In our warehouse the pickers stay put and the shelves are brought to them.
We need a battery-powered robot that drives under a shelf, lifts it and carries it. We run and repair the fleet ourselves.

1. Volume: 300 a year.
2. Load: shelves of up to 800 kg, centre of mass up to 1.25 m above the floor and up to 100 mm off the middle.
3. Shelves: about 1.0 m square, flat underside 305 mm above the floor, four corner legs with 900 mm clear between them either way.
4. Raise the shelf's feet at least 30 mm within 4 s, and hold the load without power.
5. Turn on the spot under a raised shelf while the shelf keeps its heading. Turn a shelf by 90 degrees within 3 s.
6. Travel at 1.8 m/s laden.
7. Floor: coated concrete, friction at least 0.4, ramps up to 4 %, dips up to 5 mm.
8. Guidance: square code labels on the floor and at the middle of each shelf's underside.
9. Run 8 hours per charge at 150 W average, from 0 to 45 °C.
10. Our docks give 48 V through two contacts, 102 mm between centres, 75 mm above the floor.
11. People cross the area. The robot must stop before it reaches anyone ahead, to performance level d. Both ends need an emergency stop and protection on contact. A stranded robot must be pushable.
12. Mass under 200 kg, for our workshop hoist.
13. Battery, wheels and other wearing parts are changed with hand tools, with the lifting gear left in place.
14. The maker is a small sheet-metal and machining shop. It has formers and simple two-part moulds, but no steel injection moulds or press dies.

**Design reasoning**

**Loads.** The shelf weighs 7.85 kN. I estimate the robot at 180 kg, 51 kg of which rises with the shelf, so the lift carries 8.35 kN and the floor 980 kg.

**1. A body that can turn between the legs**
The legs' inner corners lie 450 × √2 = 636 mm from the middle. A body of 768 × 1,028 mm over its bumpers, with round corners, sweeps a radius of 586 mm, which leaves 50 mm. That holds only if it turns about its own centre, so the two driven wheels stand on the middle axis, 660 mm apart. A steered wheel at one end would move the turning point and widen the sweep.

**2. Grip that grows with the load**
- Springs that press the driven wheels down lose. Laden braking wants about 3 kN on the pair, and the empty robot weighs only 1.8 kN, so they would lift it.
- Each driven wheel therefore shares a rocker with a front caster. The rocker pivots 210 mm ahead of the axle; the rear casters stand 390 mm behind it. The wheels' share is 390/600 × 195/405 = 31 %, or 1.5 kN each.
- The spring brakes hold back with 2 × 3.2 N m × 15 / 0.1 m = 960 N. Over 3.0 kN that needs a friction of 0.32, and an estimated 0.34 with the load 100 mm off centre.
- At the foot of a 5 % ramp the rocker turns 0.05 − 10.5/600 = 0.0325 rad, or 1.9 degrees. It may swing 2 before polyurethane buffers stop it.
- The rocker is 12 mm S355 plate. The root of its nose sees 1.5 kN × 105 mm / (12 × 46.7²/6) = 36 MPa, standing with a centred load and the caster swung forwards.

**3. Wheel drives**
A 4 % ramp takes 385 N, and rolling drag about 130 N (assumed): 26 N m per wheel. A 750 W servo of 2.4 N m through 15:1 gives 36 N m, which I rate at 32 after losses. At 3,000 rpm the 200 mm wheel runs at 2.1 m/s. The reducer's taper roller bearings take 5 kN radially against 1.5 kN with a centred load. Starting a loaded spin against the casters takes an estimated 50 N m for a moment, within the 80 N m peak.

**4. Lifting 60 mm with the middle left open**
Two cameras, one looking down and one up, need the centre line, which rules out a central screw. A scissor with 350 mm arms, 100 mm high when folded, would need a thrust of 8.35 / tan 16.6° = 28 kN.

- Four 20 × 5 ball screws stand on a 360 mm square. With the load 100 mm off towards a corner and the brakes full on, the worst screw carries 3.5 + 0.1 + 1.1 = 4.7 kN.
- One AT5 belt joins all four to one motor, so they can't drift apart as four motors could.
- The motor needs 8,350 × 0.005 / (2π × 0.8 × 10) = 0.83 N m and has 1.27. At 300 rpm the screws lift 25 mm/s.
- Without power the load turns the motor with at most 0.66 N m; its brake holds 2.
- I estimate the belt's pull on the reducer shaft at 0.65 kN, 0.8 when warm. The size 70 unit takes 1.05.
- Four hard-chromed posts in bronze bushes take side loads, so the screws carry thrust.
- The base is 15 mm aluminium. Two beams, 60 mm high, carry the screws' thrust to four pads, and a steel tie keeps the nut carriers upright.

**5. Turning the shelf**
A 1 m square, 800 kg shelf has an inertia of 133 kg m². Reaching 60 degrees/s in 1 s takes 140 N m. A 400 W servo through 40:1 and a 144:24 gear pair gives 305 N m before losses; I rate it at 200. The pinion then loads its shaft with about 1 kN, against 1.9 allowed. A slewing ring keeps the centre open for the upward camera. A 56 mm band under the disc's rim stays in the deck's opening over the whole stroke, so no gap opens beside the gears.

**6. Stopping for people**
The worst stop is laden, down 5 %, on spring brakes and rolling drag: 2.1²/(2 × 0.62) + 0.3 × 2.1 = 4.2 m. The safety scanner's longest field is 5 m, and the safety controller picks the field from measured wheel speed. Foam bumpers over ribbon switches cover both ends. The rear has no scanner, so the robot backs only into its dock, at up to 0.01 m/s.

**7. Supply and cables**
The 48 V, 27 Ah pack holds 1,296 Wh. It sits behind the disc's edge and lifts straight out. A two-pole main switch cuts both the drive and the charging lead. Long runs lie in three ducts and seven clips; slack loops serve the rockers and the lift frame.

**8. Making, at 300 a year**
- Chassis: laser-cut S355 with tabs and slots, welded. Pivot holes are reamed after welding, because welding moves them. Shims level the lift's pads.
- Lift base and frame: laser-cut aluminium plate, all seats bored in one holding so that they line up.
- Housings, carriers, posts: turned from bar. Pinion: hobbed and case-hardened.
- Wheels: sand-cast iron hubs with polyurethane moulded on.
- Covers: vacuum-formed ABS, which needs only formers and lets the aerials' signal through.
- Bumpers: skinned foam from a two-part mould.
- Bought: motors, reducers, screws, slewing ring, casters, battery, sensors and the electronics except two boards of our own.

**9. Assembly and service**
1. Weld, ream and coat the chassis.
2. Build the lift base aside; lower it onto its pads.
3. Lower in each rocker with its gearmotor, pin it, and close the wall with a strap.
4. Fit electronics and harness.
5. Lower the lift frame, with screws and slewing ring, down the posts; fit locknuts from below.
6. Fit the disc. Fit the belt from below while the frame rests on its post buffers: half a tooth is 2.5/200 × 5 = 0.06 mm of height, so the nuts start level.
7. Fit wheels, casters, hatch, battery and covers.

Wheels drop out through the floor, the belt comes out through the hatch, and the disc's facing peels off.

**10. Check against the brief**
- Volume and tooling: met; no injection moulds or press dies.
- 800 kg: to be tested. The sums above cover the motors and reducers, but the rockers and wheel reducers only with a centred load, and not the ratings of the ball screws and their bearings, the slewing ring and the casters. All these have to be worked out for a hard stop with the load 100 mm off. Beyond 140 mm off centre the rear casters lift in a hard stop.
- Shelf fit: met; 285 mm high under 305, 66 mm free each side.
- Lift: met; 40 mm under the feet, 2.4 s plus ramps.
- Holding without power: met with the belt whole, missed if it breaks: the load then runs down, 60 mm at most. The screws have no brakes of their own. Each needs a spring-applied one, above 4.7 kN × 5 mm / 2π = 3.7 N m, that is shut whenever the lift stands, shuts if the belt breaks on the way, and can be opened for a belt change so that the frame settles on its post buffers. Its room has to be worked out, and so has the extra torque to catch a moving load.
- Turning under the shelf: 50 mm clear, and 90 degrees take 2.5 s, but missed as the safety controller is set. In either turn the shelf's legs cross the scanner's shortest field, 0.35 m ahead, which stops all motors. Turning needs a field of its own, but one that clears the legs must end 636 mm from the middle, and the shelf's corners swing out to 500 × √2 = 707 mm. How to guard people there has to be worked out.
- Speed: 2.1 m/s, met.
- Floor: ramps met. Friction of 0.34 and dips to be tested; the wheel can move 7 mm.
- Labels: both cameras have a clear view; reading to be tested.
- 8 hours: 1,200 of 1,296 Wh, so little is left for ageing; to be tested, as is 0 to 45 °C. A pack that has lost 8 % misses the 8 hours, so a larger one is needed, and it adds mass. Its size has to be worked out from ageing and cold, then checked against the room under the shell, as it can only grow upwards.
- Dock contacts: met in place; 2 × 51 = 102 mm between centres, 75 mm above the floor. Charging isn't shown: a 48 V lithium iron phosphate pack has 15 cells and fills at about 15 × 3.65 = 55 V. Do your docks rise to that? If not, the robot needs a step-up charger.
- People ahead: 4.2 m within 5 m; level d to be validated with the controller's program. Missed at up to 0.3 m/s with a shelf on: that field is no wider than the robot, so that it fits between a shelf's legs, and the carried legs pass outside it. While the robot drives ahead with the lift up, the controller must pick a slow field as wide as the shelf; that takes a safe signal from the lift. How to sense and wire it has to be worked out, as all 18 sockets of the safety controller are taken.
- Ends: stop buttons and bumpers at both. In reverse a stop from 0.1 m/s would take up to 38 mm, 0.3 s of reaction included, and the foam gives 5, so the controller holds reverse to 0.01 m/s, which stops in 3.0 + 0.1 = 3.1 mm; a metre takes 100 s. The dock's approach must still be marked as a hazard zone. The switch's travel has to be tested, and whether the wheels run that slowly without tripping the controller. Missed forwards: even from 0.3 m/s a stop takes 90 + 73 = 163 mm, far more than the foam gives, if the scanner overlooks something. A deeper front bumper has less than 636 − 514 = 122 mm of room if it is still to turn between the legs, so it has to be worked out together with the lower speed up to which it protects. Missed in a spin: with 0.3 m/s at the wheels the bumpers' corners swing at 0.3 × 586/330 = 0.53 m/s and go 160 mm in the 0.3 s of reaction alone, against 5 mm of foam. How to guard people beside the robot has to be worked out.
- Pushing: met while the battery has charge; a held button frees the wheel brakes. With a flat battery, a service pack must be held to the charging contacts all the way, and with a dead converter or safety controller nothing frees the brakes: missed. Both wheel brakes need a hand release that can be reached from outside.
- Mass: about 180 kg by estimate, as entered in the specification; the screw brakes, the larger pack and the other parts still missing come on top. To be weighed with all of them. Four eyes take the hoist.
- Repairs: met for battery, wheels, casters, belt and facing. Missed for the rockers' pivot bushes, as the wheel motors lie under the lift frame, and for the lift's guide bushes and screw bearings: the frame must come off first. May these wait for an overhaul with the frame off?

The model that follows doesn't have the screw brakes, the two new scanner fields, the guard for people beside a turning robot or shelf, the lift's safe signal, the larger pack, the yielding front bumper or the wheel brakes' hand release yet. They hold up its release, and so do the answers on the docks' voltage and on the bushes and bearings.

design.py (build123d, millimetres) builds the pieces and their assembly, and ends with product, the parts list, where each made piece names the folder of its shop programs. Its other words: bodies: what moves as one, the first standing still; joins: how the copies of a body hold; joints: a tree, each at 0 in the pose drawn; stops: copies that meet at the end of a range; couples: gears, screws, belts and cables; rolls: how it runs on the floor; cables: drawn only; order: each copy with the way it comes from, and how far; show: about six seconds of the product at work; along: threaded on before the wire is fixed; carries: the load of its use; yearly: how many are made in a year; spec: the ratings, loads, sizes and flows of such a product; drives: what moves each axis; tools: tool points with their payload. Part 1 of 4:

FILE: design.py
"""Shelf-lifting warehouse robot, 800 kg: two driven wheels on rockers, a four-screw lift and a turntable."""

import functools
import math

from build123d import *


# ---------------------------------------------------------------- covers
HALF_W, HALF_L, HEIGHT, CLEARANCE = 376, 500, 285, 20
CROWN_R, CORNER_R = 2500, 95                 # the bowed ends and the corners, in plan
KNEE_Z, BAND_Z, CREASE_R = 215, 237, 14      # lower edge of the shell, top of its upright band
DECK = (342, 430, 1300, 75)                  # half width, half length, crown and corner radius
DRAFT = 1
SHELL_T, OPENING_D = 4, 646
DIMPLE_D, DIMPLE_FLOOR_D, DIMPLE_DEPTH = 22, 13, 3
REAR_DIMPLE, FRONT_DIMPLE = (190, -286), (147, 338)
DIMPLES = [(s * x, y) for x, y in (REAR_DIMPLE, FRONT_DIMPLE) for s in (-1, 1)]
SKIRT_T, SKIRT_INSET, SEAM = 3, 1, 1
LIGHT_Z, LIGHT_H, LIGHT_HALF, LIGHT_DEPTH = 158, 15, 365, 10
LIGHT_SLOT = (2 * LIGHT_HALF + 6, LIGHT_H + 0.2, 3.2)       # its corner radius is the cutter's
CHARGE_Z, CHARGE_SLOT = 75, (180, 18)
STOP_AT, STOP_HOLE_D, STOP_D, STOP_H = (137, 88), 42, 36, 21
BUMPER_TOP, BUMPER_T, BUMPER_END_T, BUMPER_END_Y, BUMPER_R = 52, 12, 6, -402, 4      # it stands 8 ahead of the stop button, and its foam gives 5
RIBBON_Z, RIBBON_H, RIBBON_T, RIBBON_END_Y = 36, 14, 2, BUMPER_END_Y - 5      # the switch runs round both corners
RIBBON_LEAD = (-215, RIBBON_Z)
SCAN_Z, SCAN_SLOT = 128, (500, 20)
RESET_AT, RELEASE_AT, BUTTON_HOLE_D = (362, 140), (325, 140), 30      # y and z: on the sides, out of the path and of the scanner's field
SIDE_BUTTONS = {"right reset": (1, RESET_AT), "left reset": (-1, RESET_AT), "release": (-1, RELEASE_AT)}      # the last opens the wheel brakes
SPEAKER_AT, GRILLE_R, GRILLE_D = (-95, 76), 12, 6
GRILLE = [SPEAKER_AT] + [(SPEAKER_AT[0] + GRILLE_R * math.cos(k * math.pi / 3), SPEAKER_AT[1] + GRILLE_R * math.sin(k * math.pi / 3)) for k in range(6)]
MAIN_SWITCH_AT, MAIN_SWITCH_HOLE_D = (-345, 142), 44
DISC_D, DISC_HOLE_D, DISC_T, FACING_T, TAPE_T = 640, 208, 8, 1.5, 0.5
DISC_GUARD_D, DISC_GUARD_T, DISC_GUARD_H = DISC_D, 3, 56    # it stays in the shell's opening over the whole stroke
WINDOW_T = 2
DISC_Z = HEIGHT - FACING_T - TAPE_T - DISC_T
WELL_Z, WELL_T, WELL_H = 222, 3, 50
WELL_FLOOR_D, WELL_MOUTH_D, WELL_RIM_D, WELL_EYE_D = 100, 204, 236, 64
WELL_STEP_D, WELL_FLANGE_D, WELL_PCD, WELL_SPACER_L = 252, 314, 296, 20      # it rides on the lift frame, its rim always 3 under the disc
CONTACT_X, CONTACT = 51, (60, 8, 10)
CONTACT_SCREW_X, CONTACT_THREAD, BLOCK_SCREW_X = 18, 6, 97
BLOCK_FOOT, BLOCK_NOSE = (208, 26, 4), (177, 15, 14)
LUG_SLOT_L, LUG_T = 22, 1
DOCK_EYE = (32, 9, 10)

# ---------------------------------------------------------------- chassis
FLOOR_T, WALL_T, RIB_T, SHELF_T, BRACKET_T = 5, 5, 4, 8, 3
FLOOR_Z = CLEARANCE + FLOOR_T
INNER_X, OUTER_X, BULKHEAD_Y = 255, 361, 300                # inner faces
WALL_TOP, TOWER_TOP, OUTER_HALF = 125, 178, 385
LIFTING_EYE, LIFTING_EYE_D, LIFTING_LUG_R = (335, 192), 22, 26      # four, for shackles, once the shell is off
TAB_W, TAB_H, TAB_PLAY = 30, 4.5, 0.2
INNER_TABS, OUTER_TABS, BULKHEAD_TABS, BAY_TABS = (-265, -110, 110, 265), (-340, -170, 170, 340), (-335, -150, 150, 335), (-90, 90)
BAY_X, BAY_Y, BAY_FACE_TOP = 180, 485, 118                  # outer faces
NOTCH_W, FLOOR_EYE_D = 100, 100
HATCH_X, HATCH_Y, HATCH_TONGUE, HATCH_T, HATCH_GAP = 218, 235, (41, -297.5), 3, 1      # the belt is changed through it
HATCH_POSTS = [(sx * x, sy * y) for x, y in ((180, 100), (125, 220)) for sx in (-1, 1) for sy in (-1, 1)]
WHEEL_WELL_Y, EYE_WELL = 104, (265, 297, 48)                # the wheel drops out through the floor
LEDGE_Z, LEDGE_X, LEDGE_HALF, STRAP_ARCH = 186, 301, 80, (104, 160)      # the arch clears the reducer
STRAP_SCREWS = [(y, z) for y in (-66, 66) for z in (137, 150, 163)]
EAR_TOP, EAR_W = HEIGHT - DIMPLE_DEPTH - SHELL_T, 28
PAD, PAD_X, PAD_Y, PAD_SCREW_Y = (30, 104, 27), 240, 176, 24
SHIM = (26, PAD[1], 1)                                      # picked from 0.5 to 1.5, to level the four pads after welding
SKIRT_INNER = HALF_W - SKIRT_INSET - SKIRT_T
LOWER_STANDOFF, UPPER_STANDOFF = 14, 12
STANDOFFS = {length: [(y, KNEE_Z - (OUTER_X + length - SKIRT_INNER) / math.tan(math.radians(DRAFT))) for y in ys]
             for length, ys in ((LOWER_STANDOFF, (-330, -40, 40, 330)), (UPPER_STANDOFF, (-280, -40, 40, 280)))}      # where the leaning skirt meets each length
STANDOFF_D, STANDOFF_SPIGOT_D, SKIRT_FLOAT = 16, 10, 0.15   # the skirt lies loose by this much between standoff and collar
COLLAR_D, COLLAR_T, SKIRT_HOLE_D = 8, 1, 9                  # the screw clamps the steel collar, not the plastic
COLLAR_L = SKIRT_T + 2 * SKIRT_FLOAT
BOARD_POST_D = 4.2                                          # shank of the M3 clinch standoffs
CLINCH_D = {4: 5.4, 5: 6.4}                                 # shanks of the clinch nuts
PANEL_HOLE_D, PANEL_NOTCH = 22.3, (3.2, 13)                 # IEC 60947-5-1, 22 mm operators
AERIAL_Z = 165

# ---------------------------------------------------------------- wheels, rockers and casters
TRACK, WHEEL_D, WHEEL_W, RIM_D, RIM_T = 660, 200, 50, 184, 7
AXLE_Z = WHEEL_D / 2
WEB_Z, WEB_T, BOSS_D = -WHEEL_W / 2, 10, 84                 # the web is the wheel's inner face
WHEEL_PCD, WHEEL_PILOT_D, WHEEL_PILOT_H, DRIVE_RATIO = 62, 40, 4, 15
DRIVE_SPIGOT_D, DRIVE_PCD, DRIVE_BACK = 95, 112, 74
ROCKER_X, ROCKER_T, EYE_R, ROCKER_HEEL_Y = 272, 12, 68, 290
# The driven wheels carry 31 % of the laden weight. A stop is ramped at 0.8 m/s2, and neither motors nor spring brakes hold back with more than 960 N.
# With 800 kg 1.25 m up and 100 mm off centre, that takes a friction of 0.34 at most, on the level or down 5 %; the rear casters stay down to 140 mm off centre.
# The swing of 2 degrees lets the wheels follow the foot of a 5 % ramp; at its end the buffers catch the chassis, with the nose still 9 mm off the floor.
PIVOT_Y, PIVOT_Z, PIN_D, ROCK = 210, 95, 25, 2
HUB_D, HUB_BORE, BUSH_FLANGE, END_PLAY = 45, 28, 1.5, 0.5
HUB_L = OUTER_X - INNER_X - WALL_T - 2 * (BUSH_FLANGE + END_PLAY)
PIN_GRIP = OUTER_X + WALL_T - INNER_X + 2 * END_PLAY
PIN_END, CLIP_GROOVE = 4, (23.9, 1.3)                       # DIN 471, 25 mm shaft
PIN_L = PIN_GRIP + 2 * PIN_END
BUFFER_D, BUFFER_TIP_D, BUFFER_H, BUFFER_REACH = 25, 19, 20, (50, -130)      # ahead of the pivot and behind it
CASTER_X, FRONT_CASTER_Y, REAR_CASTER_Y = 265, 405, 390     # the front pair stands as far ahead as it can swivel
CASTER_H, CASTER_D, CASTER_TRAIL, CASTER_PITCH, CASTER_WELL_D, CASTER_TOP_T = 105, 75, 25, 80, 146, 8
CASTERS = [(s * CASTER_X, y) for y in (FRONT_CASTER_Y, -REAR_CASTER_Y) for s in (1, -1)]
GUSSET = (OUTER_X - INNER_X - WALL_T, 19)
# IEC servo flanges: square, spigot, bolt circle, hole, flange, shaft, shaft length, rotor, stator length, brake length, encoder plugs
MOTOR_750 = dict(size=80, spigot=70, pcd=90, hole=6.6, flange=8, shaft=19, out=35, rotor=44, stator=88, brake=30, plugs=2)
MOTOR_400 = dict(size=60, spigot=50, pcd=70, hole=5.5, flange=6, shaft=14, out=30, rotor=32, stator=82, brake=35, plugs=1)
ENCODER_L = 22

# ---------------------------------------------------------------- lift
STROKE, LEAD, SCREW_XY, LIFT_RATIO = 60, 5, 180, 10
SCREWS = [(SCREW_XY, SCREW_XY), (-SCREW_XY, SCREW_XY), (-SCREW_XY, -SCREW_XY), (SCREW_XY, -SCREW_XY)]
POSTS = [(sx * 231, sy * 100) for sx, sy in ((1, 1), (-1, 1), (-1, -1), (1, -1))]
PLATE_T, BASE_Z = 15, FLOOR_Z + PAD[2] + SHIM[2]
BASE_TOP = BASE_Z + PLATE_T
BASE_HALF_X, BASE_BAR, BASE_NOTCH, SPINE_HALF, BASE_EYE_D = 252, (72, 230), (164, 120), 48, 64
# Two beams on edge carry the screws' thrust from pad to pad, and a tie joins the nut carriers' lower ends.
# Under 800 kg a bearing housing leans 0.45 mrad and its nut 0.1 the same way, so a nut stays within 0.4 mrad and 0.1 mm of its screw's line.
BEAM_Y, BEAM_T, BEAM_H, BEAM_HALF, BEAM_SHOULDER_X, BEAM_END_H = 136, 12, 60, 250, 170, 22
BEAM_WINDOW, BEAM_WINDOW_AT = (104, 24), (76, 32)           # the camera and encoder cables pass here
BEAM_SCREW_X, BEAM_THREAD, BEAM_COUNTERBORE = (60, 155, 195, 238), 13, (11, 6.5)
BEAM_SCREWS = [(s * x, y) for y in (BEAM_Y, -BEAM_Y) for s in (1, -1) for x in BEAM_SCREW_X]
TIE_W, TIE_T, TIE_HOLE_D, TIE_SLOT_W = 20, 4, 37, 7
BASE_SCREWS = [(sx * PAD_X, sy * PAD_Y + k * PAD_SCREW_Y) for sx in (1, -1) for sy in (1, -1) for k in (1, -1)]
BASE_DOWELS, DOWEL_SEAT, DOWEL_SLOT, PAD_THREAD = [(PAD_X, PAD_Y), (-PAD_X, PAD_Y)], (7.98, 10), (11, 8.05), 18      # the second dowel stands in a slot
LIFT_MOTOR_AT, IDLERS = (0, -262), [(-54, -178), (54, -178), (0, 130)]      # so the belt is a stock AT5-2000
IDLER_THROW, IDLER_TURNS, IDLER_SEAT_Z = 6, (135, 45, 0), 36      # each axle is an eccentric, turned and clamped from below: 26 mm of belt each way in all
# Planetary reducer faces: body, spigot, bolt circle, its thread, shaft, the collar behind the shaft
SIZE_70 = dict(body=70, spigot=52, pcd=62, screw=5, shaft=16, collar=22)
SIZE_90 = dict(body=90, spigot=68, pcd=80, screw=6, shaft=22, collar=30)
REDUCER_SHOULDER, REDUCER_OUT, REDUCER_THREAD = 8, 35, 13
REDUCER_BACK = 64
REDUCER_POCKET, REDUCER_POCKET_TURNS = (10, 6), (45, 135)      # width and depth: the screws' heads lie in pockets that open into the spigot's seat
BEARING = (15, 35, 11)                                      # 7202
HOUSING_PILOT_D, HOUSING_PCD, BEARING_Z = 44, 59, 2
CLIP_Z = BEARING_Z + 2 * BEARING[2]
HOUSING_OUTSIDE = [(42.9, -4), (HOUSING_PILOT_D - 0.04, -3.5), (HOUSING_PILOT_D - 0.04, 0), (71, 0), (72, 0.5), (72, 9.5), (71, 10), (46, 10), (46, 28.5), (45, 29)]
HOUSING_BORE = [(36, 29), (BEARING[1], 28.5), (BEARING[1], BEARING_Z), (30, BEARING_Z), (30, -4)]
HOUSING_GROOVE = (37, 1.6)                                  # DIN 472, 35 mm bore
PULLEY_Z, PULLEY_W, PULLEY_L, PULLEY_HUB_D = 29, 22, 31, 28
PULLEY_D, PULLEY_TEETH, FLANGE_D, FLANGE_T = 62.44, 40, 70, 4
AT5_GROOVE = dict(floor=2.7, depth=1.1, angle=50, radius=0.4)      # ISO 17396, AT5: the belt's teeth seat on the floor
SCREW_SEAT_D, KEYWAYS = 12, {12: (4, 7.8), 14: (5, 9.3), 16: (5, 10.3), 19: (6, 12.3), 22: (6, 13.8)}    # DIN 6885: width, and depth from the axis
BELT_W, BELT_T, BELT_Z, IDLER_D = 20, 1.5, PULLEY_Z + 0.5, 60      # an AT5 belt's back needs a roller of 60
NUT_Z, NUT_L, NUT_D, NUT_FLANGE, NUT_PCD = 150, 51, 36, (58, 10), 47      # DIN 69051, 20 x 5
BUFFER_T, WASHER_D, WASHER_T, END_THREAD = 2, 26, 5, 18
SCREW_TOP = NUT_Z + NUT_L + STROKE + BUFFER_T
FRAME_Z = 232
FRAME_TOP = FRAME_Z + PLATE_T
TIE_Z = NUT_Z + NUT_FLANGE[1]
CARRIER_Z = TIE_Z + TIE_T
CARRIER_L, CARRIER_PILOT_D, CARRIER_THREAD = FRAME_Z - CARRIER_Z, 36, 14
CARRIER_OUTSIDE = [(57, 0), (58, 0.5), (58, CARRIER_L - 0.5), (57, CARRIER_L), (CARRIER_PILOT_D - 0.1, CARRIER_L), (CARRIER_PILOT_D - 0.1, CARRIER_L + 4.2), (34.3, CARRIER_L + 5)]
CARRIER_BORE = [(29, CARRIER_L + 5), (29, 39), (NUT_D, 39), (NUT_D, 0.5), (NUT_D + 1, 0)]
POST_D, POST_SPIGOT_D, POST_TOP, BUSH_Z, BUSH_SEAT_D, BUSH_PRESS = 20, 14, 270, 170, 28, 0.06
POST_SHOULDER, POST_L = BUSH_Z - BUFFER_T - BASE_TOP, POST_TOP - BASE_TOP
POST_OUTSIDE = [(13, -14.5), (POST_SPIGOT_D - 0.02, -14), (POST_SPIGOT_D - 0.02, 0), (31, 0), (32, 0.5), (32, POST_SHOULDER - 0.5), (31, POST_SHOULDER),
                (POST_D + 0.9, POST_SHOULDER), (POST_D - 0.1, POST_SHOULDER + 0.5), (POST_D - 0.1, POST_L - 1.5), (17, POST_L)]
BUSH_L = FRAME_Z - BUSH_Z
BUSH_OUTSIDE = [(31, 0), (32, 0.5), (32, BUSH_L), (BUSH_SEAT_D + BUSH_PRESS, BUSH_L), (BUSH_SEAT_D + BUSH_PRESS, BUSH_L + 13), (27, BUSH_L + 14)]
BUSH_BORE = [(POST_D + 1, BUSH_L + 14), (POST_D, BUSH_L + 13.5), (POST_D, 0.8), (POST_D + 1.6, 0)]
GREASE_GROOVE = (22, 14, 5)                                 # in the bush: diameter, height above its foot, width
SWITCH_BRACKET_AT, SWITCH_FOOT_SCREWS = (100, -214), [(-20, -12), (-20, 12)]
END_SWITCH_Z, SWITCH_GAP = (TIE_Z + TIE_T / 2, TIE_Z + TIE_T / 2 + STROKE), 1      # they see the tie's edge; the gap is set by thread and nut
CAMERA, CAMERA_Z, CAMERA_SCREW_X = (50, 70, 40), (130, 183), 15
CAMERA_FOOT_SCREWS = [(-30, 57), (30, 57)]

# ---------------------------------------------------------------- turntable
RING_TEETH, PINION_TEETH = dict(module=3, teeth=144, backlash=0.15), dict(module=3, teeth=24, backlash=0.15)
PINION_AT, TURN_RATIO = (0, 252), 40
RING_BORE, RING_RACE_D, RING_H, RING_SEAT, INNER_PCD, OUTER_PCD, RING_COUNTERBORE = 320, 366, 25, 1.5, 341, 398, 11.5
FRAME_D, FRAME_EYE_D, TONGUE_W, TONGUE_RECESS = 448, 276, 108, (93, 6.5)      # the recess takes the heads of the reducer's screws
PINION_HUB_D, PINION_TEETH_Z, PINION_L, PINION_RECESS, PINION_CAP_D = 38, 10, 33, (34, 27.5), 32
PINION_ROOT_R, KEYWAY_R = 0.8, 0.5
PINION_D = PINION_TEETH["module"] * (PINION_TEETH["teeth"] + 2)
ELBOW, ELBOW_DROP, ELBOW_BACK = 80, 100, 85
HOME_AT, HOME_HOLE_D = (240, 0), 14

# ---------------------------------------------------------------- electrics
BATTERY, BATTERY_Y, BATTERY_STOP = (348, 118, 175), -383, 63      # clear of the disc, so that it lifts straight out
BATTERY_KEY, BATTERY_KEY_X, REAR_STOP_X = (16, 6, 30), 40, -25      # the key passes the rear stop; turned round, the pack can't go down
BATTERY_PAD, BATTERY_PAD_X, BATTERY_GAP = (50, 36, 10), 140, 7     # the foam is squeezed by 30 %
CLAMP_X, CLAMP_W = 198, 40
AMPLIFIER, SWITCHGEAR, DISTRIBUTOR, MODULE, COMPUTER = (120, 36, 85), (56, 44, 56), (74, 44, 56), (96, 50, 36), (90, 80, 42)
SAFETY_UNIT, CHOPPER, CHOPPER_AT = (166, 50, 36), (96, 44, 60), (290, -380)      # between the caster's screws
FUSE_HOLDER, FUSE_LID, FUSE_AT = (84, 44, 36), (48, 40, 6), (-270, -402)      # beside the battery, open from above once the shell is off
FOOT_REACH, FOOT_T = 7, 3
AMPLIFIERS = [(s * x, -212) for s in (1, -1) for x in (286, 334)]
CONTACTOR_AT, CHARGE_RELAY_AT, DISTRIBUTOR_AT = (-198, -268), (100, -268), (198, -268)
CONVERTER_AT, SAFETY_UNIT_AT = (-140, 267), (148, 267)
TRAY, TRAY_Y, TRAY_LIP, MOUNT_H, MOUNT_PITCH = (336, 104), 362, 16, 15, (316, 64)
TRAY_Z = FLOOR_Z + MOUNT_H
COMPUTER_X, MOTION_X, POWER_X = -103, 3, 102
BOARD, BOARD_T, BOARD_PITCH, BOARD_LIFT = (92, 78), 1.6, (84, 70), 10
MOTION_PLUGS = {"drives": (-28, 30), "lift down": (-14, 30), "lift up": (0, 30), "home": (14, 30), "dock": (28, 30), "computer": (-28, -30), "safety": (8, -30), "link": (25, -30)}
POWER_PLUGS = {"front light": (-26, 30), "rear light": (-10, 30), "charge relay": (6, 30), "computer": (26, 29), "link": (-25, -30), "safety": (2, -30), "supply": (26, -29)}
SCANNER, SCANNER_Y, SCANNER_Z, SCANNER_FOOT_X, SCANNER_SCREW_X = (80, 80, 95), 455, 61, 54, 18
SPEAKER_SCREWS = [(SPEAKER_AT[0] + k * 20, SPEAKER_AT[1] + k * 20) for k in (-1, 1)]
SIDE_DUCT, CROSS_DUCT, DUCT_T, DUCT_SCREW = (260, 40, 25), (240, 25, 40), 1.5, 55      # length, width, height
SIDE_DUCT_X, CROSS_DUCT_Y, DUCT_SEAT = 280, -309, (220, 22, RIB_T)
CLIP_D, CLIP_T, CLIP_REACH = 15, 1.5, 15                    # DIN 3016 cable clips: bore, band, and from the cable to the screw
CLIP_RISE = CLIP_D / 2 + CLIP_T
FRONT_CLIP_Z, REAR_CLIP_Z, BASE_CLIP_AT, SHELF_CLIP_AT, FRAME_CLIP_AT = 197, 182, (55, 190), (226, -414), (-120, 170)
ENCODER_CLIPS, ENCODER_PLUG_Y = [(100, 190), (-100, 190)], 9      # right, left; a wheel's encoder has a plug for its amplifier and one for the safety controller

PITCH = {3: 0.5, 4: 0.7, 5: 0.8, 6: 1, 8: 1.25}
CLEAR = {3: 3.4, 4: 4.5, 5: 5.5, 6: 6.6, 8: 9}
SUNK_HEAD, COUNTERSINK, SUNK = {3: 6.72, 5: 11.2, 8: 17.92}, {3: 6.92, 5: 11.4, 8: 18.4}, {3: 0.1, 5: 0.1, 8: 0.24}      # ISO 10642: head, its seat, and how deep it lies
UP, DOWN = (Align.CENTER, Align.CENTER, Align.MIN), (Align.CENTER, Align.CENTER, Align.MAX)
CUT = Mode.SUBTRACT


# ================================================================ shared shapes
def polar(r, angle, at=(0, 0)):
    return at[0] + r * math.cos(math.radians(angle)), at[1] + r * math.sin(math.radians(angle))


def circle_of(pcd, count, start=45, at=(0, 0)):
    return [polar(pcd / 2, start + k * 360 / count, at) for k in range(count)]


def corners(pitch_x, pitch_y, at=(0, 0)):
    return [(at[0] + sx * pitch_x / 2, at[1] + sy * pitch_y / 2) for sx in (-1, 1) for sy in (-1, 1)]


def feet(size, at=(0, 0), turn=0):
    """The two fixing holes of a bought box."""
    return [polar(size[0] / 2 + FOOT_REACH, turn + angle, at) for angle in (0, 180)]


def on(z, points):
    return [(x, y, z) for x, y in points]


IDLER_SCREWS = [polar(IDLER_THROW, turn, at) for at, turn in zip(IDLERS, IDLER_TURNS)]
DISC_SCREWS, RING_SCREWS, WELL_SCREWS = circle_of(OUTER_PCD, 12, 15), circle_of(INNER_PCD, 12, 15), circle_of(WELL_PCD, 4, 0)
WELL_SEAT = FRAME_TOP - RING_SEAT + WELL_SPACER_L - WELL_Z      # the underside of its flange


def half_section(*runs):
    """The section of a round piece, from runs of (diameter, height)."""
    with BuildSketch(Plane.XZ) as section:
        Polygon(*[(d / 2, z) for run in runs for d, z in run], align=None)
    return section.sketch


def ring_section(bore, outside, z0, z1):
    return half_section([(bore, z0), (outside, z0), (outside, z1), (bore, z1)])


def polygon(points, radius):
    with BuildSketch() as shape:
        Polygon(*points, align=None)
        fillet(shape.vertices(), radius)
    return shape.sketch


def bent_strip(plane, path, t):
    """The section of a bent sheet along its middle line; every inside radius is one thickness."""
    with BuildSketch(plane) as section:
        with BuildLine():
            FilletPolyline(*path, radius=1.5 * t)
        trace(line_width=t)
    return section.sketch


@functools.cache
def blind_thread(d, depth):
    """A tapped hole down from z = 0, with its tap drill and the drill's point."""
    core, end = round(d - PITCH[d], 1), depth + 2 * PITCH[d]
    with BuildPart() as hole:
        revolve(half_section([(0, 0), (d, 0), (d, -depth), (core, -depth), (core, -end), (0, -end - 0.18 * core)]), Axis.Z)
    return hole.part


def gear_outline(tip_d, module, teeth, backlash, pressure_angle=20):
    """Involute teeth, the first one on +x."""
    alpha, pitch_r = math.radians(pressure_angle), module * teeth / 2
    base_r, root_r, tip_r = pitch_r * math.cos(alpha), pitch_r - 1.25 * module, tip_d / 2
    thick = module * math.pi / 2 - backlash

    def half_angle(r):
        roll = math.acos(min(base_r / r, 1))
        return math.degrees(thick / (2 * pitch_r) + math.tan(alpha) - alpha - math.tan(roll) + roll)

    low_r = max(base_r, root_r)
    flank = [(r, half_angle(r)) for r in (low_r, 0.55 * low_r + 0.45 * tip_r, tip_r)]
    edges = []
    for k in range(teeth):
        a, step = k * 360 / teeth, 360 / teeth
        for side in (-1, 1):
            edges.append(Edge.make_three_point_arc(*[polar(r, a + side * h) for r, h in flank]))
            if low_r > root_r:
                edges.append(Edge.make_line(polar(root_r, a + side * flank[0][1]), polar(low_r, a + side * flank[0][1])))
        edges.append(Edge.make_three_point_arc(*[polar(tip_r, a + s * flank[2][1]) for s in (-1, 0, 1)]))
        edges.append(Edge.make_three_point_arc(*[polar(root_r, a + h) for h in (flank[0][1], step / 2, step - flank[0][1])]))
    return Face(Wire(edges))


def keyway(bore):
    width, reach = KEYWAYS[bore]
    with BuildSketch() as slot:
        Rectangle(reach, width, align=(Align.MIN, Align.CENTER))
    return slot.sketch


# ================================================================ the skin
def plan(half_w, half_l, crown_r, corner_r):
    """The body from above: straight sides, bowed ends, round corners."""
    end_y = half_l - crown_r + math.sqrt(crown_r ** 2 - half_w ** 2)
    with BuildSketch() as shape:
        with BuildLine():
            ThreePointArc((-half_w, -end_y), (0, -half_l), (half_w, -end_y))
            Line((half_w, -end_y), (half_w, end_y))
            ThreePointArc((half_w, end_y), (0, half_l), (-half_w, end_y))
            Line((-half_w, end_y), (-half_w, -end_y))
        make_face()
        fillet(shape.vertices(), corner_r)
    return shape.sketch


def outline(inset, z=KNEE_Z, side=0):
    """The plan at height z, drawn in by inset, and at the sides by a little more."""
    inset += (z - KNEE_Z) * math.tan(math.radians(DRAFT))
    return plan(HALF_W - inset - side, HALF_L - inset, CROWN_R - inset, CORNER_R - inset)


@functools.cache
def tub(inset, z0, z1, side=0):
    with BuildPart() as body:
        loft([Pos(0, 0, z) * outline(inset, z, side) for z in (z0, z1)], ruled=True)
    return body.part


@functools.cache
def dome(wall, z0):
    """The top shell's outside (wall 0) or its room: band, shoulders, deck and screw dimples."""
    half_w, half_l, crown_r, corner_r = DECK
    crease_z, rise = BAND_Z - 0.47 * wall, HEIGHT - BAND_Z
    side_in, end_in = (wall * math.tan(math.atan2(rise, run) / 2) for run in (HALF_W - half_w, HALF_L - half_l))
    with BuildPart() as body:
        loft([Pos(0, 0, z0) * outline(wall, z0), Pos(0, 0, crease_z) * outline(wall, crease_z),
              Pos(0, 0, HEIGHT - wall) * plan(half_w - side_in, half_l - end_in, crown_r, corner_r - 0.4 * wall)], ruled=True)
        fillet(body.edges().filter_by(lambda e: e.bounding_box().size.Z < 0.01 and e.center().Z > z0 + 1), CREASE_R - wall)
        with Locations(on(HEIGHT - wall, DIMPLES)):
            Cone(DIMPLE_FLOOR_D / 2 + 0.3 * wall, DIMPLE_D / 2 + 0.3 * wall, DIMPLE_DEPTH, align=DOWN, mode=CUT)
    return body.part


def make_top_shell():
    with BuildPart() as shell:
        add(dome(0, KNEE_Z))
        add(dome(SHELL_T, KNEE_Z - 1), mode=CUT)
        with Locations((0, 0, HEIGHT)):
            Hole(OPENING_D / 2, 10)
        with Locations(on(HEIGHT, DIMPLES)):
            Hole(3, 10)
    return shell.part


def skirt_screws(side):
    """Seats of one skirt half's screws on its leaning side, facing out."""
    return [Location((side * (OUTER_X + length + SKIRT_T), y, z), (0, side * 90, 0)) for length, spots in STANDOFFS.items() for y, z in spots if y < 0]


@functools.cache
def skirt_half():
    with BuildPart() as skirt:
        add(tub(SKIRT_INSET, CLEARANCE, KNEE_Z - SEAM))
        add(tub(SKIRT_INSET + SKIRT_T, CLEARANCE - 1, KNEE_Z), mode=CUT)
        split(bisect_by=Plane.XZ.offset(SEAM / 2))
        with BuildSketch(Plane.XZ.offset(HALF_L - 100)):
            with Locations((0, LIGHT_Z)):
                RectangleRounded(*LIGHT_SLOT)
            with Locations(STOP_AT):
                Circle(STOP_HOLE_D / 2)
            with Locations(RIBBON_LEAD):
                Circle(GRILLE_D / 2)
        extrude(amount=120, mode=CUT)
        with Locations(skirt_screws(1) + skirt_screws(-1)):
            Hole(SKIRT_HOLE_D / 2, 2 * SKIRT_T)
    return skirt.part


def make_rear_skirt():
    with BuildPart() as skirt:
        add(skirt_half())
        with BuildSketch(Plane.XZ.offset(HALF_L - 20)):
            with Locations((0, CHARGE_Z)):
                SlotOverall(*CHARGE_SLOT)
        extrude(amount=40, mode=CUT)
        with Locations(Location((-HALF_W, *MAIN_SWITCH_AT), (0, -90, 0))):
            Hole(MAIN_SWITCH_HOLE_D / 2, 10)
    return skirt.part


def make_front_skirt():
    with BuildPart() as skirt:
        add(skirt_half())
        with BuildSketch(Plane.XZ.offset(HALF_L - 40)):
            with Locations((0, SCAN_Z)):
                SlotOverall(*SCAN_SLOT)
            with Locations(GRILLE):
                Circle(GRILLE_D / 2)
        extrude(amount=60, mode=CUT)
        with Locations([Location((-side * HALF_W, -y, z), (0, -side * 90, 0)) for side, (y, z) in SIDE_BUTTONS.values()]):
            Hole(BUTTON_HOLE_D / 2, 10)
    return skirt.part


def end_band(inset, depth, half):
    """A band that follows the skirt round one end, at the height of the light."""
    with BuildSketch() as band:
        add(outline(inset, LIGHT_Z))
        add(outline(inset + depth, LIGHT_Z), mode=CUT)
        with Locations((0, -HALF_L)):
            Rectangle(2 * half, 190, mode=Mode.INTERSECT)
    return band.sketch


def make_light_diffuser():
    with BuildPart() as diffuser:
        extrude(end_band(SKIRT_INSET, LIGHT_DEPTH, LIGHT_HALF), LIGHT_H, dir=(0, 0, 1))
    return diffuser.part


def make_led_strip():
    with BuildPart() as strip:
        extrude(end_band(SKIRT_INSET + LIGHT_DEPTH, 2, LIGHT_HALF - 10), 10, dir=(0, 0, 1))
    return strip.part


@functools.cache
def ribbon_room(play, z0=RIBBON_Z - RIBBON_H / 2):
    with BuildPart() as room:
        add(tub(SKIRT_INSET - RIBBON_T - play, z0, RIBBON_Z + RIBBON_H / 2 + play))
        split(bisect_by=Plane.XZ.offset(-RIBBON_END_Y - 5 * play))
    return room.part


def make_bumper():
    with BuildPart() as bumper:
        with BuildSketch(Plane.XY.offset(CLEARANCE)):
            add(outline(SKIRT_INSET - BUMPER_T, RIBBON_Z, BUMPER_T - BUMPER_END_T))
        extrude(amount=BUMPER_TOP - CLEARANCE)
        fillet(bumper.edges().filter_by(Plane.XY), BUMPER_R)
        split(bisect_by=Plane.XZ.offset(-BUMPER_END_Y))
        add(ribbon_room(0.2, CLEARANCE - 1), mode=CUT)
        add(tub(SKIRT_INSET, 0, KNEE_Z), mode=CUT)
    return bumper.part


def make_ribbon_switch():
    with BuildPart() as ribbon:
        add(ribbon_room(0))
        add(tub(SKIRT_INSET, 0, KNEE_Z), mode=CUT)
    return ribbon.part


def make_disc():
    with BuildPart() as disc:
        revolve(ring_section(DISC_HOLE_D, DISC_D, 0, DISC_T), Axis.Z)
        with Locations(on(DISC_T, DISC_SCREWS)):
            CounterSinkHole(CLEAR[8] / 2, COUNTERSINK[8] / 2, counter_sink_angle=90)
        with Locations(HOME_AT):
            Hole(HOME_HOLE_D / 2)      # the home switch's mark
    return disc.part


def make_disc_guard():
    """A band under the disc's rim: no gap opens over the deck as the disc rises, and the gears stay out of reach."""
    with BuildPart() as guard:
        revolve(ring_section(DISC_GUARD_D - 2 * DISC_GUARD_T, DISC_GUARD_D, 0, DISC_GUARD_H), Axis.Z)
    return guard.part


def make_disc_facing():
    with BuildPart() as facing:
        revolve(ring_section(DISC_HOLE_D, DISC_D, 0, FACING_T), Axis.Z)
    return facing.part


def well_profile(lift):
    """The bowl's underside (lift 0) or its upper face."""
    shift = 2 * lift * math.tan(math.atan2(WELL_H - WELL_T, (WELL_MOUTH_D - WELL_FLOOR_D) / 2) / 2)
    step = 2 * lift * math.tan(math.atan2(WELL_H - WELL_T - WELL_SEAT, (WELL_STEP_D - WELL_RIM_D) / 2) / 2)
    rim, flange = WELL_H - WELL_T + lift, WELL_SEAT + lift
    return [(WELL_FLOOR_D - shift, lift), (WELL_MOUTH_D - shift, rim), (WELL_RIM_D + step, rim), (WELL_STEP_D + step, flange), (WELL_FLANGE_D, flange)]


def make_centre_well():
    with BuildPart() as well:
        revolve(half_section([(WELL_EYE_D, 0)], well_profile(0), well_profile(WELL_T)[::-1], [(WELL_EYE_D, WELL_T)]), Axis.Z)
        fillet([e for e in well.edges().filter_by(GeomType.CIRCLE) if WELL_EYE_D + 1 < 2 * e.radius < WELL_FLANGE_D - 1], 6)
        with Locations(WELL_SCREWS):
            Hole(CLEAR[4] / 2)
    return well.part


def make_camera_window():
    with BuildPart() as window:
        Cylinder(WELL_EYE_D / 2 + 8, WINDOW_T, align=UP)
    return window.part


def make_floor_window():
    with BuildPart() as window:
        Cylinder(FLOOR_EYE_D / 2 + 8, WINDOW_T, align=UP)
    return window.part


def make_contact_block():
    with BuildPart() as block:
        with BuildSketch():
            RectangleRounded(*BLOCK_FOOT[:2], 5)
        extrude(amount=BLOCK_FOOT[2])
        with BuildSketch():
            SlotOverall(*BLOCK_NOSE[:2])
        extrude(amount=BLOCK_NOSE[2])
        with BuildSketch(Plane.XY.offset(BLOCK_NOSE[2])):
            with Locations((-CONTACT_X, 0), (CONTACT_X, 0)):
                SlotOverall(CONTACT[0] + 0.2, CONTACT[1] + 0.2)
            SlotOverall(DOCK_EYE[0] + 0.2, DOCK_EYE[1] + 0.2)
        extrude(amount=-CONTACT[2], mode=CUT)
        with BuildSketch():
            with Locations((-CONTACT_X, 0), (CONTACT_X, 0)):
                SlotOverall(LUG_SLOT_L, CONTACT[1] + 0.2)      # the lugs bear on the brass itself
        extrude(amount=BLOCK_NOSE[2], mode=CUT)
        with Locations([(s * x, 0) for s in (-1, 1) for x in (CONTACT_X - CONTACT_SCREW_X, CONTACT_X + CONTACT_SCREW_X, BLOCK_SCREW_X)] + [(0, 0)]):
            Hole(CLEAR[4] / 2)
    return block.part


def make_charging_contact():
    with BuildPart() as contact:
        with BuildSketch():
            SlotOverall(*CONTACT[:2])
        extrude(amount=-CONTACT[2])
        with Locations((-CONTACT_SCREW_X, 0), (0, 0), (CONTACT_SCREW_X, 0)):
            add(blind_thread(4, CONTACT_THREAD), mode=CUT)
    return contact.part


def make_dock_sensor():
    with BuildPart() as sensor:
        with BuildSketch():
            SlotOverall(*DOCK_EYE[:2])
        extrude(amount=DOCK_EYE[2] - 3)
        with Locations((-8, 0), (0, 0), (8, 0)):
            Cylinder(2.5, DOCK_EYE[2] - 1, align=UP)
    return sensor.part


# ================================================================ chassis: one weldment
def tabs(places):
    with BuildSketch() as row:
        with Locations([(u, FLOOR_Z) for u in places]):
            Rectangle(TAB_W, 2 * TAB_H)
    return row.sketch


def floor_threads():
    boxes = [p for at in AMPLIFIERS for p in feet(AMPLIFIER, at, 90)]
    boxes += [p for at in (CONTACTOR_AT, CHARGE_RELAY_AT) for p in feet(SWITCHGEAR, at)] + feet(DISTRIBUTOR, DISTRIBUTOR_AT)
    boxes += feet(MODULE, CONVERTER_AT) + feet(SAFETY_UNIT, SAFETY_UNIT_AT) + [(s * SCANNER_FOOT_X, SCANNER_Y) for s in (-1, 1)]
    return boxes


BUFFERS = [(s * (ROCKER_X + ROCKER_T / 2), PIVOT_Y + reach) for s in (1, -1) for reach in BUFFER_REACH]
MOUNTS = corners(*MOUNT_PITCH, (0, TRAY_Y))


def hatch_outline(gap):
    half = [(HATCH_TONGUE[0] + gap, HATCH_TONGUE[1] - gap), (HATCH_TONGUE[0] + gap, -HATCH_Y - gap), (HATCH_X + gap, -HATCH_Y - gap), (HATCH_X + gap, HATCH_Y + gap)]
    return polygon(half + [(-x, y) for x, y in half[::-1]], 20)


def make_belt_hatch():
    with BuildPart() as hatch:
        with BuildSketch():
            add(hatch_outline(0))
            Circle(FLOOR_EYE_D / 2, mode=CUT)      # the floor camera's view
        extrude(amount=HATCH_T)
        with Locations([Location((x, y, 0), (180, 0, 0)) for x, y in HATCH_POSTS]):
            CounterSinkHole(CLEAR[3] / 2, COUNTERSINK[3] / 2, counter_sink_angle=90)
    return hatch.part


def make_floor_plate():
    near, far, eye_y = EYE_WELL
    well = [(near, eye_y), (far, eye_y), (far, WHEEL_WELL_Y), (OUTER_X, WHEEL_WELL_Y)]
    with BuildPart() as floor:
        with BuildSketch():
            add(outline(2))
            with Locations(CASTERS):
                Circle(CASTER_WELL_D / 2, mode=CUT)
            for s in (1, -1):      # wheel and rocker eye
                add(polygon([(s * x, -y) for x, y in well] + [(s * x, y) for x, y in well[::-1]], 4), mode=CUT)
            add(hatch_outline(HATCH_GAP), mode=CUT)
            for s in (1, -1):
                with Locations([(s * (INNER_X + WALL_T / 2), y) for y in INNER_TABS], [(s * (OUTER_X + WALL_T / 2), y) for y in OUTER_TABS]):
                    Rectangle(WALL_T + TAB_PLAY, TAB_W + TAB_PLAY, mode=CUT)
                with Locations([(x, s * (BULKHEAD_Y + RIB_T / 2)) for x in BULKHEAD_TABS], [(x, s * (BAY_Y - RIB_T / 2)) for x in BAY_TABS]):
                    Rectangle(TAB_W + TAB_PLAY, RIB_T + TAB_PLAY, mode=CUT)
        extrude(amount=FLOOR_T)
        with Locations(floor_threads() + MOUNTS):
            Hole(4 / 2)
        with Locations(BUFFERS):
            Hole(6 / 2)
    return floor.part


def make_inner_wall():
    rear = [(-NOTCH_W / 2, AXLE_Z), (-NOTCH_W / 2, TOWER_TOP), (-90, TOWER_TOP), (-160, WALL_TOP), (-BULKHEAD_Y, WALL_TOP), (-BULKHEAD_Y, FLOOR_Z)]
    front = [(BULKHEAD_Y, FLOOR_Z), (BULKHEAD_Y, WALL_TOP), (90, TOWER_TOP), (NOTCH_W / 2, TOWER_TOP), (NOTCH_W / 2, AXLE_Z)]
    with BuildPart() as wall:
        with BuildSketch():
            Polygon(*rear, *front, align=None)
            with Locations((0, AXLE_Z)):
                SlotOverall(NOTCH_W + 14, NOTCH_W, rotation=90, mode=CUT)      # the reducer swings here
            with Locations((-225, 85)):
                SlotOverall(100, 36, mode=CUT)
            add(tabs(INNER_TABS))
        extrude(amount=WALL_T)
        with Locations((PIVOT_Y, PIVOT_Z)):
            Hole(PIN_D / 2)
        with Locations(STRAP_SCREWS):
            Hole(6 / 2)
    return wall.part


def make_wall_strap():
    """Closes the inner wall's notch; its top is bent out as a ledge for the cable duct."""
    with BuildPart() as strap:
        path = [(INNER_X - RIB_T / 2, STRAP_SCREWS[0][1] - 9), (INNER_X - RIB_T / 2, LEDGE_Z - RIB_T / 2), (LEDGE_X, LEDGE_Z - RIB_T / 2)]
        extrude(bent_strip(Plane.XZ, path, RIB_T), LEDGE_HALF, both=True)
        with BuildSketch(Plane.YZ.offset(INNER_X)):
            with Locations((0, STRAP_ARCH[1])):
                RectangleRounded(STRAP_ARCH[0], 60, 16, align=(Align.CENTER, Align.MAX))
        extrude(amount=-RIB_T, mode=CUT)
        with Locations([Location((INNER_X, y, z), (0, 90, 0)) for y, z in STRAP_SCREWS]):
            Hole(CLEAR[6] / 2, 2 * RIB_T)
        with Locations([(SIDE_DUCT_X, s * DUCT_SCREW, LEDGE_Z) for s in (-1, 1)]):
            Hole(5 / 2, RIB_T)
    return strap.part


def standoff_outside(length):
    face = length - SKIRT_FLOAT
    return [(STANDOFF_SPIGOT_D - 0.7, 0), (STANDOFF_SPIGOT_D - 0.1, 0.3), (STANDOFF_SPIGOT_D - 0.1, WALL_T), (STANDOFF_D, WALL_T), (STANDOFF_D, face - 0.3), (STANDOFF_D - 0.6, face)]


def standoff(length):
    """A tapped boss, welded into the outer wall, that gives the skirt a broad seat."""
    outside = standoff_outside(length)
    with BuildPart() as boss:
        revolve(half_section([(5, 0)], outside, [(5, outside[-1][1])]), Axis.Z)
    return boss.part


def make_lower_standoff():
    return standoff(LOWER_STANDOFF)


def make_upper_standoff():
    return standoff(UPPER_STANDOFF)


def make_outer_wall():
    top, low = 172, CASTER_H + 12
    rear = [(-55, top), (-85, low), (-235, low), (-265, top), (-OUTER_HALF, top), (-OUTER_HALF, FLOOR_Z)]
    front = [(OUTER_HALF, FLOOR_Z), (OUTER_HALF, top), (235, top), (150, low), (85, low), (55, top)]
    with BuildPart() as wall:
        with BuildSketch() as shape:
            Polygon(*rear, *front, align=None)
            fillet(shape.vertices().filter_by(lambda v: v.Y > low - 1), 8)
            with Locations((-185, 72)):
                SlotOverall(110, 44, mode=CUT)
            with Locations((0, 100)):
                Circle(42, mode=CUT)      # for the wheel's screws
            with Locations((338, 88)):
                RectangleRounded(56, 52, 15, mode=CUT)
            with Locations(RESET_AT, RELEASE_AT):
                Circle(PANEL_HOLE_D / 2, mode=CUT)
            with Locations(MAIN_SWITCH_AT):
                Circle(PANEL_HOLE_D / 2, mode=CUT)
                Rectangle(*PANEL_NOTCH, align=(Align.CENTER, Align.MIN), mode=CUT)
            add(tabs(OUTER_TABS))
        extrude(amount=WALL_T)
        with Locations((PIVOT_Y, PIVOT_Z)):
            Hole(PIN_D / 2)
        with Locations([spot for spots in STANDOFFS.values() for spot in spots]):
            Hole(STANDOFF_SPIGOT_D / 2)
    return wall.part


def bulkhead(ear_x, reach, cut_outs, clip_screws):
    """A cross wall from y = 0 to RIB_T, with two lifting eyes, and two ears that are bent over to carry the shell."""
    bend_z, (eye_x, eye_z) = EAR_TOP - 2 * RIB_T, LIFTING_EYE
    with BuildPart() as wall:
        with BuildSketch(Plane.XZ):
            with Locations((0, FLOOR_Z)):
                Rectangle(2 * OUTER_X, WALL_TOP - FLOOR_Z, align=(Align.CENTER, Align.MIN))
            for x in (-ear_x, ear_x):
                Polygon((x - 32, WALL_TOP), (x + 32, WALL_TOP), (x + EAR_W / 2, bend_z - 20), (x + EAR_W / 2, bend_z),
                        (x - EAR_W / 2, bend_z), (x - EAR_W / 2, bend_z - 20), align=None)
            with Locations([(s * eye_x, WALL_TOP) for s in (-1, 1)]):
                Rectangle(2 * LIFTING_LUG_R, eye_z - WALL_TOP, align=(Align.CENTER, Align.MIN))
            with Locations([(s * eye_x, eye_z) for s in (-1, 1)]):
                Circle(LIFTING_LUG_R)
                Circle(LIFTING_EYE_D / 2, mode=CUT)
            with Locations(clip_screws):
                Circle(5 / 2, mode=CUT)
            add(tabs(BULKHEAD_TABS))
            for at, size in cut_outs:
                with Locations(at):
                    RectangleRounded(*size, 8, mode=CUT)
        extrude(amount=-RIB_T)
        for x in (-ear_x, ear_x):
            path = [(RIB_T / 2, bend_z - 10), (RIB_T / 2, EAR_TOP - RIB_T / 2), (reach + 10, EAR_TOP - RIB_T / 2)]
            extrude(bent_strip(Plane.YZ.offset(x), path, RIB_T), EAR_W / 2, both=True)
            with Locations((x, reach, EAR_TOP)):
                Hole(CLINCH_D[5] / 2, RIB_T)
    return wall.part


def make_rear_bulkhead():
    return bulkhead(REAR_DIMPLE[0], REAR_DIMPLE[1] + BULKHEAD_Y + RIB_T, [((0, 78), (90, 50))], [(REAR_DIMPLE[0], REAR_CLIP_Z + CLIP_REACH)])


def make_duct_seat():
    with BuildPart() as seat:
        Box(*DUCT_SEAT, align=UP)
        with Locations((-DUCT_SCREW, 0), (DUCT_SCREW, 0)):
            Hole(5 / 2)
    return seat.part


def make_front_bulkhead():
    arms = [((s * (ROCKER_X + ROCKER_T / 2), WALL_TOP), (24, 90)) for s in (-1, 1)]
    with BuildPart() as wall:
        add(bulkhead(FRONT_DIMPLE[0], FRONT_DIMPLE[1] - BULKHEAD_Y, arms + [((x, 78), (90, 50)) for x in (-110, 0, 110)],
                     [(FRONT_DIMPLE[0], FRONT_CLIP_Z + CLIP_REACH)]))
        with Locations([Location((s * FRONT_DIMPLE[0], 0, AERIAL_Z), (90, 0, 0)) for s in (-1, 1)]):
            Hole(CLEAR[6] / 2, 2 * RIB_T)
    return wall.part


@functools.cache
def bay_frame():
    """A U that boxes in one end of the floor; its face carries a stop button."""
    x, y, root = BAY_X - RIB_T / 2, -BAY_Y + RIB_T / 2, -BULKHEAD_Y - RIB_T
    with BuildPart() as frame:
        extrude(bent_strip(Plane.XY.offset(FLOOR_Z), [(-x, root), (-x, y), (x, y), (x, root)], RIB_T), CASTER_H - FLOOR_Z, dir=(0, 0, 1))
        with BuildSketch(Plane.XZ.offset(BAY_Y)):
            with Locations((STOP_AT[0], CASTER_H)):
                RectangleRounded(56, 2 * (BAY_FACE_TOP - CASTER_H), 5)
            add(tabs(BAY_TABS))
        extrude(amount=-RIB_T)
        with BuildSketch(Plane.XZ.offset(BAY_Y)):
            with Locations(STOP_AT):
                Circle(PANEL_HOLE_D / 2)
        extrude(amount=-RIB_T, mode=CUT)
    return frame.part


def make_battery_bay():
    with BuildPart() as frame:
        add(bay_frame())
        with BuildSketch(Plane.XZ.offset(BAY_Y)):
            with Locations((0, CHARGE_Z)):
                SlotOverall(164, 18)
            with Locations([(s * BLOCK_SCREW_X, CHARGE_Z) for s in (-1, 1)]):
                Circle(4 / 2)
        extrude(amount=-RIB_T, mode=CUT)
    return frame.part


def make_control_bay():
    with BuildPart() as frame:
        add(bay_frame())
        with BuildSketch(Plane.XZ.offset(BAY_Y)):
            with Locations((0, SCANNER_Z - 5)):
                RectangleRounded(SCANNER[0] + 8, 80, 6, align=(Align.CENTER, Align.MIN))
            with Locations(SPEAKER_AT):
                Circle(19)
            with Locations(SPEAKER_SCREWS):
                Circle(CLEAR[4] / 2)
        extrude(amount=-RIB_T, mode=CUT)
    return frame.part


def make_caster_shelf():
    near, far = REAR_CASTER_Y - BULKHEAD_Y - RIB_T, -CASTER_PITCH / 2 - 12
    left, right = BAY_X - RIB_T / 2 - CASTER_X, OUTER_X - CASTER_X
    with BuildPart() as shelf:
        with BuildSketch():
            Polygon((left, far), (-far, far), (right, 0), (right, near), (left, near), align=None)
            with Locations((10, near - 19)):
                SlotOverall(120, 20, mode=CUT)
            Circle(24, mode=CUT)
        extrude(amount=SHELF_T)
        with Locations(corners(CASTER_PITCH, CASTER_PITCH)):
            Hole(8 / 2)
        with Locations((CLAMP_X - CASTER_X, BATTERY_Y + REAR_CASTER_Y)):
            Hole(6 / 2)
        with Locations([(abs(x) - CASTER_X, y + REAR_CASTER_Y) for x, y in feet(CHOPPER, CHOPPER_AT) + feet(FUSE_HOLDER, FUSE_AT)]):
            Hole(4 / 2)      # the right shelf carries the chopper, the left one the fuses
        with Locations((SHELF_CLIP_AT[0] + CLIP_REACH - CASTER_X, SHELF_CLIP_AT[1] + REAR_CASTER_Y)):
            Hole(5 / 2)
    return shelf.part


def make_gusset():
    """Two tie the walls together under the pivots, and two stop the battery fore and aft."""
    with BuildPart() as gusset:
        Box(*GUSSET, WALL_T, align=(Align.CENTER, Align.MIN, Align.CENTER))
    return gusset.part

def make_lift_pad():
    with BuildPart() as pad:
        Box(*PAD, align=UP)
        with Locations((0, -PAD_SCREW_Y, PAD[2]), (0, PAD_SCREW_Y, PAD[2])):
            add(blind_thread(8, PAD_THREAD), mode=CUT)
        with Locations((0, 0, PAD[2])):
            add(dowel_seat(), mode=CUT)
    return pad.part


def make_base_shim():
    with BuildPart() as shim:
        with BuildSketch():
            RectangleRounded(*SHIM[:2], 3)
        extrude(amount=SHIM[2])
        with Locations([(0, k * PAD_SCREW_Y) for k in (-1, 0, 1)]):
            Hole(CLEAR[8] / 2)
    return shim.part


def dowel_seat():
    with BuildPart() as seat:
        revolve(half_section([(0, 0), (DOWEL_SEAT[0], 0), (DOWEL_SEAT[0], -DOWEL_SEAT[1]), (7.8, -DOWEL_SEAT[1]), (7.8, -12), (0, -13.4)]), Axis.Z)
    return seat.part


# ================================================================ rockers and wheels
def rocker_sole(y):
    """The rocker's lower edge: a line that meets the far rim of each buffer at the end of the swing."""
    rims = [reach + math.copysign(BUFFER_TIP_D / 2, reach) for reach in BUFFER_REACH]
    (y0, z0), (y1, z1) = ((PIVOT_Y + rim, FLOOR_Z + BUFFER_H + abs(rim) * math.tan(math.radians(ROCK))) for rim in rims)
    return y, z0 + (z1 - z0) * (y - y0) / (y1 - y0)


def make_rocker():
    seat, nose = CASTER_H + SHELF_T, FRONT_CASTER_Y + 40
    with BuildPart() as rocker:
        with BuildSketch():
            add(polygon([rocker_sole(0), rocker_sole(ROCKER_HEEL_Y), (ROCKER_HEEL_Y + 4, 88), (322, seat), (nose, seat), (nose, seat + 16), (330, 160), (0, 140)], 7))
            with Locations((0, AXLE_Z)):
                Circle(EYE_R)
        extrude(amount=ROCKER_T)
        with Locations((0, AXLE_Z)):
            Hole(DRIVE_SPIGOT_D / 2)
        with Locations(circle_of(DRIVE_PCD, 6, 0, (0, AXLE_Z))):
            Hole(CLEAR[8] / 2)
        with Locations((PIVOT_Y, PIVOT_Z)):
            Hole(HUB_D / 2 + 0.1)
    return rocker.part


HUB_OUTSIDE = [(HUB_D - 1, 0), (HUB_D, 0.5), (HUB_D, HUB_L - 0.5), (HUB_D - 1, HUB_L)]


def make_rocker_hub():
    with BuildPart() as hub:
        revolve(half_section(HUB_OUTSIDE, [(HUB_BORE + 1, HUB_L), (HUB_BORE, HUB_L - 0.5), (HUB_BORE, 0.5), (HUB_BORE + 1, 0)]), Axis.Z)
    return hub.part


def make_caster_plate():
    with BuildPart() as plate:
        with BuildSketch():
            RectangleRounded(CASTER_PITCH + 24, CASTER_PITCH + 24, 8)
        extrude(amount=SHELF_T)
        with Locations(corners(CASTER_PITCH, CASTER_PITCH)):
            Hole(8 / 2)
    return plate.part


PIN_OUTSIDE = [(PIN_D - 2, 0), (PIN_D - 0.04, 1), (PIN_D - 0.04, PIN_L - 1), (PIN_D - 2, PIN_L)]
PIN_GROOVES = (PIN_END - CLIP_GROOVE[1], PIN_L - PIN_END)


def make_pivot_pin():
    with BuildPart() as pin:
        revolve(half_section([(0, 0)], PIN_OUTSIDE, [(0, PIN_L)]), Axis.Z)
        for z in PIN_GROOVES:
            revolve(ring_section(CLIP_GROOVE[0], PIN_D + 1, z, z + CLIP_GROOVE[1]), Axis.Z, mode=CUT)
    return pin.part


WHEEL_RIM = [(RIM_D - 2 * RIM_T, -WHEEL_W / 2), (RIM_D - 1, -WHEEL_W / 2), (RIM_D, -WHEEL_W / 2 + 0.5), (RIM_D, WHEEL_W / 2 - 0.5), (RIM_D - 1, WHEEL_W / 2), (RIM_D - 2 * RIM_T, WHEEL_W / 2)]


def wheel_section(stock):
    """Rim, web and boss; the casting has stock on the faces that are turned."""
    inner, edge, web, boss = RIM_D - 2 * RIM_T, WHEEL_W / 2 + stock, WEB_Z + WEB_T - 1.5, WEB_Z + WEB_T + stock
    outside = [(RIM_D + 2 * stock, -edge), (RIM_D + 3.5 * stock, WEB_Z + WEB_T / 2), (RIM_D + 2 * stock, edge)] if stock else WHEEL_RIM[1:5]
    with BuildSketch(Plane.XZ) as section:
        Polygon(*[(d / 2, z) for d, z in [(0, -edge), *outside, (inner + 0.05 * stock, edge), (inner - 2, web), (BOSS_D + 3, web), (BOSS_D - 2 * stock, boss), (0, boss)]], align=None)
        fillet(section.vertices().filter_by(lambda v: inner - 3 < 2 * v.X < inner - 0.5), 4)
    return section.sketch


def make_wheel_hub():
    with BuildPart() as hub:
        revolve(wheel_section(0), Axis.Z)
        revolve(half_section([(0, WEB_Z), (WHEEL_PILOT_D + 1, WEB_Z), (WHEEL_PILOT_D, WEB_Z + 0.5), (WHEEL_PILOT_D, WEB_Z + WEB_T), (0, WEB_Z + WEB_T)]), Axis.Z, mode=CUT)
        with Locations(circle_of(WHEEL_PCD, 6, 0)):
            Hole(CLEAR[8] / 2)
    return hub.part


def make_wheel_tread():
    with BuildPart() as tread:
        revolve(ring_section(RIM_D, WHEEL_D, -WHEEL_W / 2 + 0.5, WHEEL_W / 2 - 0.5), Axis.Z)
        fillet([e for e in tread.edges().filter_by(GeomType.CIRCLE) if e.radius > RIM_D / 2 + 1], 3)
    return tread.part


# ================================================================ lift and turntable
BASE_M5 = [(SWITCH_BRACKET_AT[0] + y, SWITCH_BRACKET_AT[1] - x) for x, y in SWITCH_FOOT_SCREWS] + CAMERA_FOOT_SCREWS
HOUSING_SCREWS = [p for at in SCREWS for p in circle_of(HOUSING_PCD, 4, at=at)]
CARRIER_SCREWS = [p for at in SCREWS for p in circle_of(NUT_PCD, 4, at=at)]
TURN_REDUCER_SCREWS = circle_of(SIZE_90["pcd"], 4, at=PINION_AT)


def make_lift_base():
    (near, far), (notch_x, notch_y) = BASE_BAR, BASE_NOTCH
    tongue = LIFT_MOTOR_AT[1] - 35
    bar = [(SPINE_HALF, notch_y), (notch_x, notch_y), (notch_x, near), (BASE_HALF_X, near), (BASE_HALF_X, far)]
    half = [(40, tongue), (40, -far)] + [(x, -y) for x, y in bar[::-1]] + bar
    with BuildPart() as base:
        with BuildSketch():
            add(polygon(half + [(-x, y) for x, y in half[::-1]], 8))
            Circle(BASE_EYE_D / 2, mode=CUT)
            with Locations(BASE_DOWELS[1]):
                SlotOverall(*DOWEL_SLOT, mode=CUT)
        extrude(amount=PLATE_T)
        for spots, d in ((SCREWS, HOUSING_PILOT_D), (POSTS, POST_SPIGOT_D), ([LIFT_MOTOR_AT], SIZE_70["spigot"]), (BASE_DOWELS[:1] + IDLER_SCREWS, 8),
                         (HOUSING_SCREWS, 6), (BASE_M5 + [(x + CLIP_REACH, y) for x, y in [BASE_CLIP_AT] + ENCODER_CLIPS], 5), (HATCH_POSTS, 3), (BASE_SCREWS, CLEAR[8]),
                         (circle_of(SIZE_70["pcd"], 4, at=LIFT_MOTOR_AT), CLEAR[5])):
            with Locations(spots):
                Hole(d / 2)
        with BuildSketch(), Locations(LIFT_MOTOR_AT):
            for turn in REDUCER_POCKET_TURNS:
                SlotCenterToCenter(SIZE_70["pcd"], REDUCER_POCKET[0], rotation=turn)
        extrude(amount=REDUCER_POCKET[1], mode=CUT)
        with Locations([Location((x, y, 0), (180, 0, 0)) for x, y in BEAM_SCREWS]):
            CounterBoreHole(CLEAR[6] / 2, BEAM_COUNTERBORE[0] / 2, BEAM_COUNTERBORE[1])
    return base.part
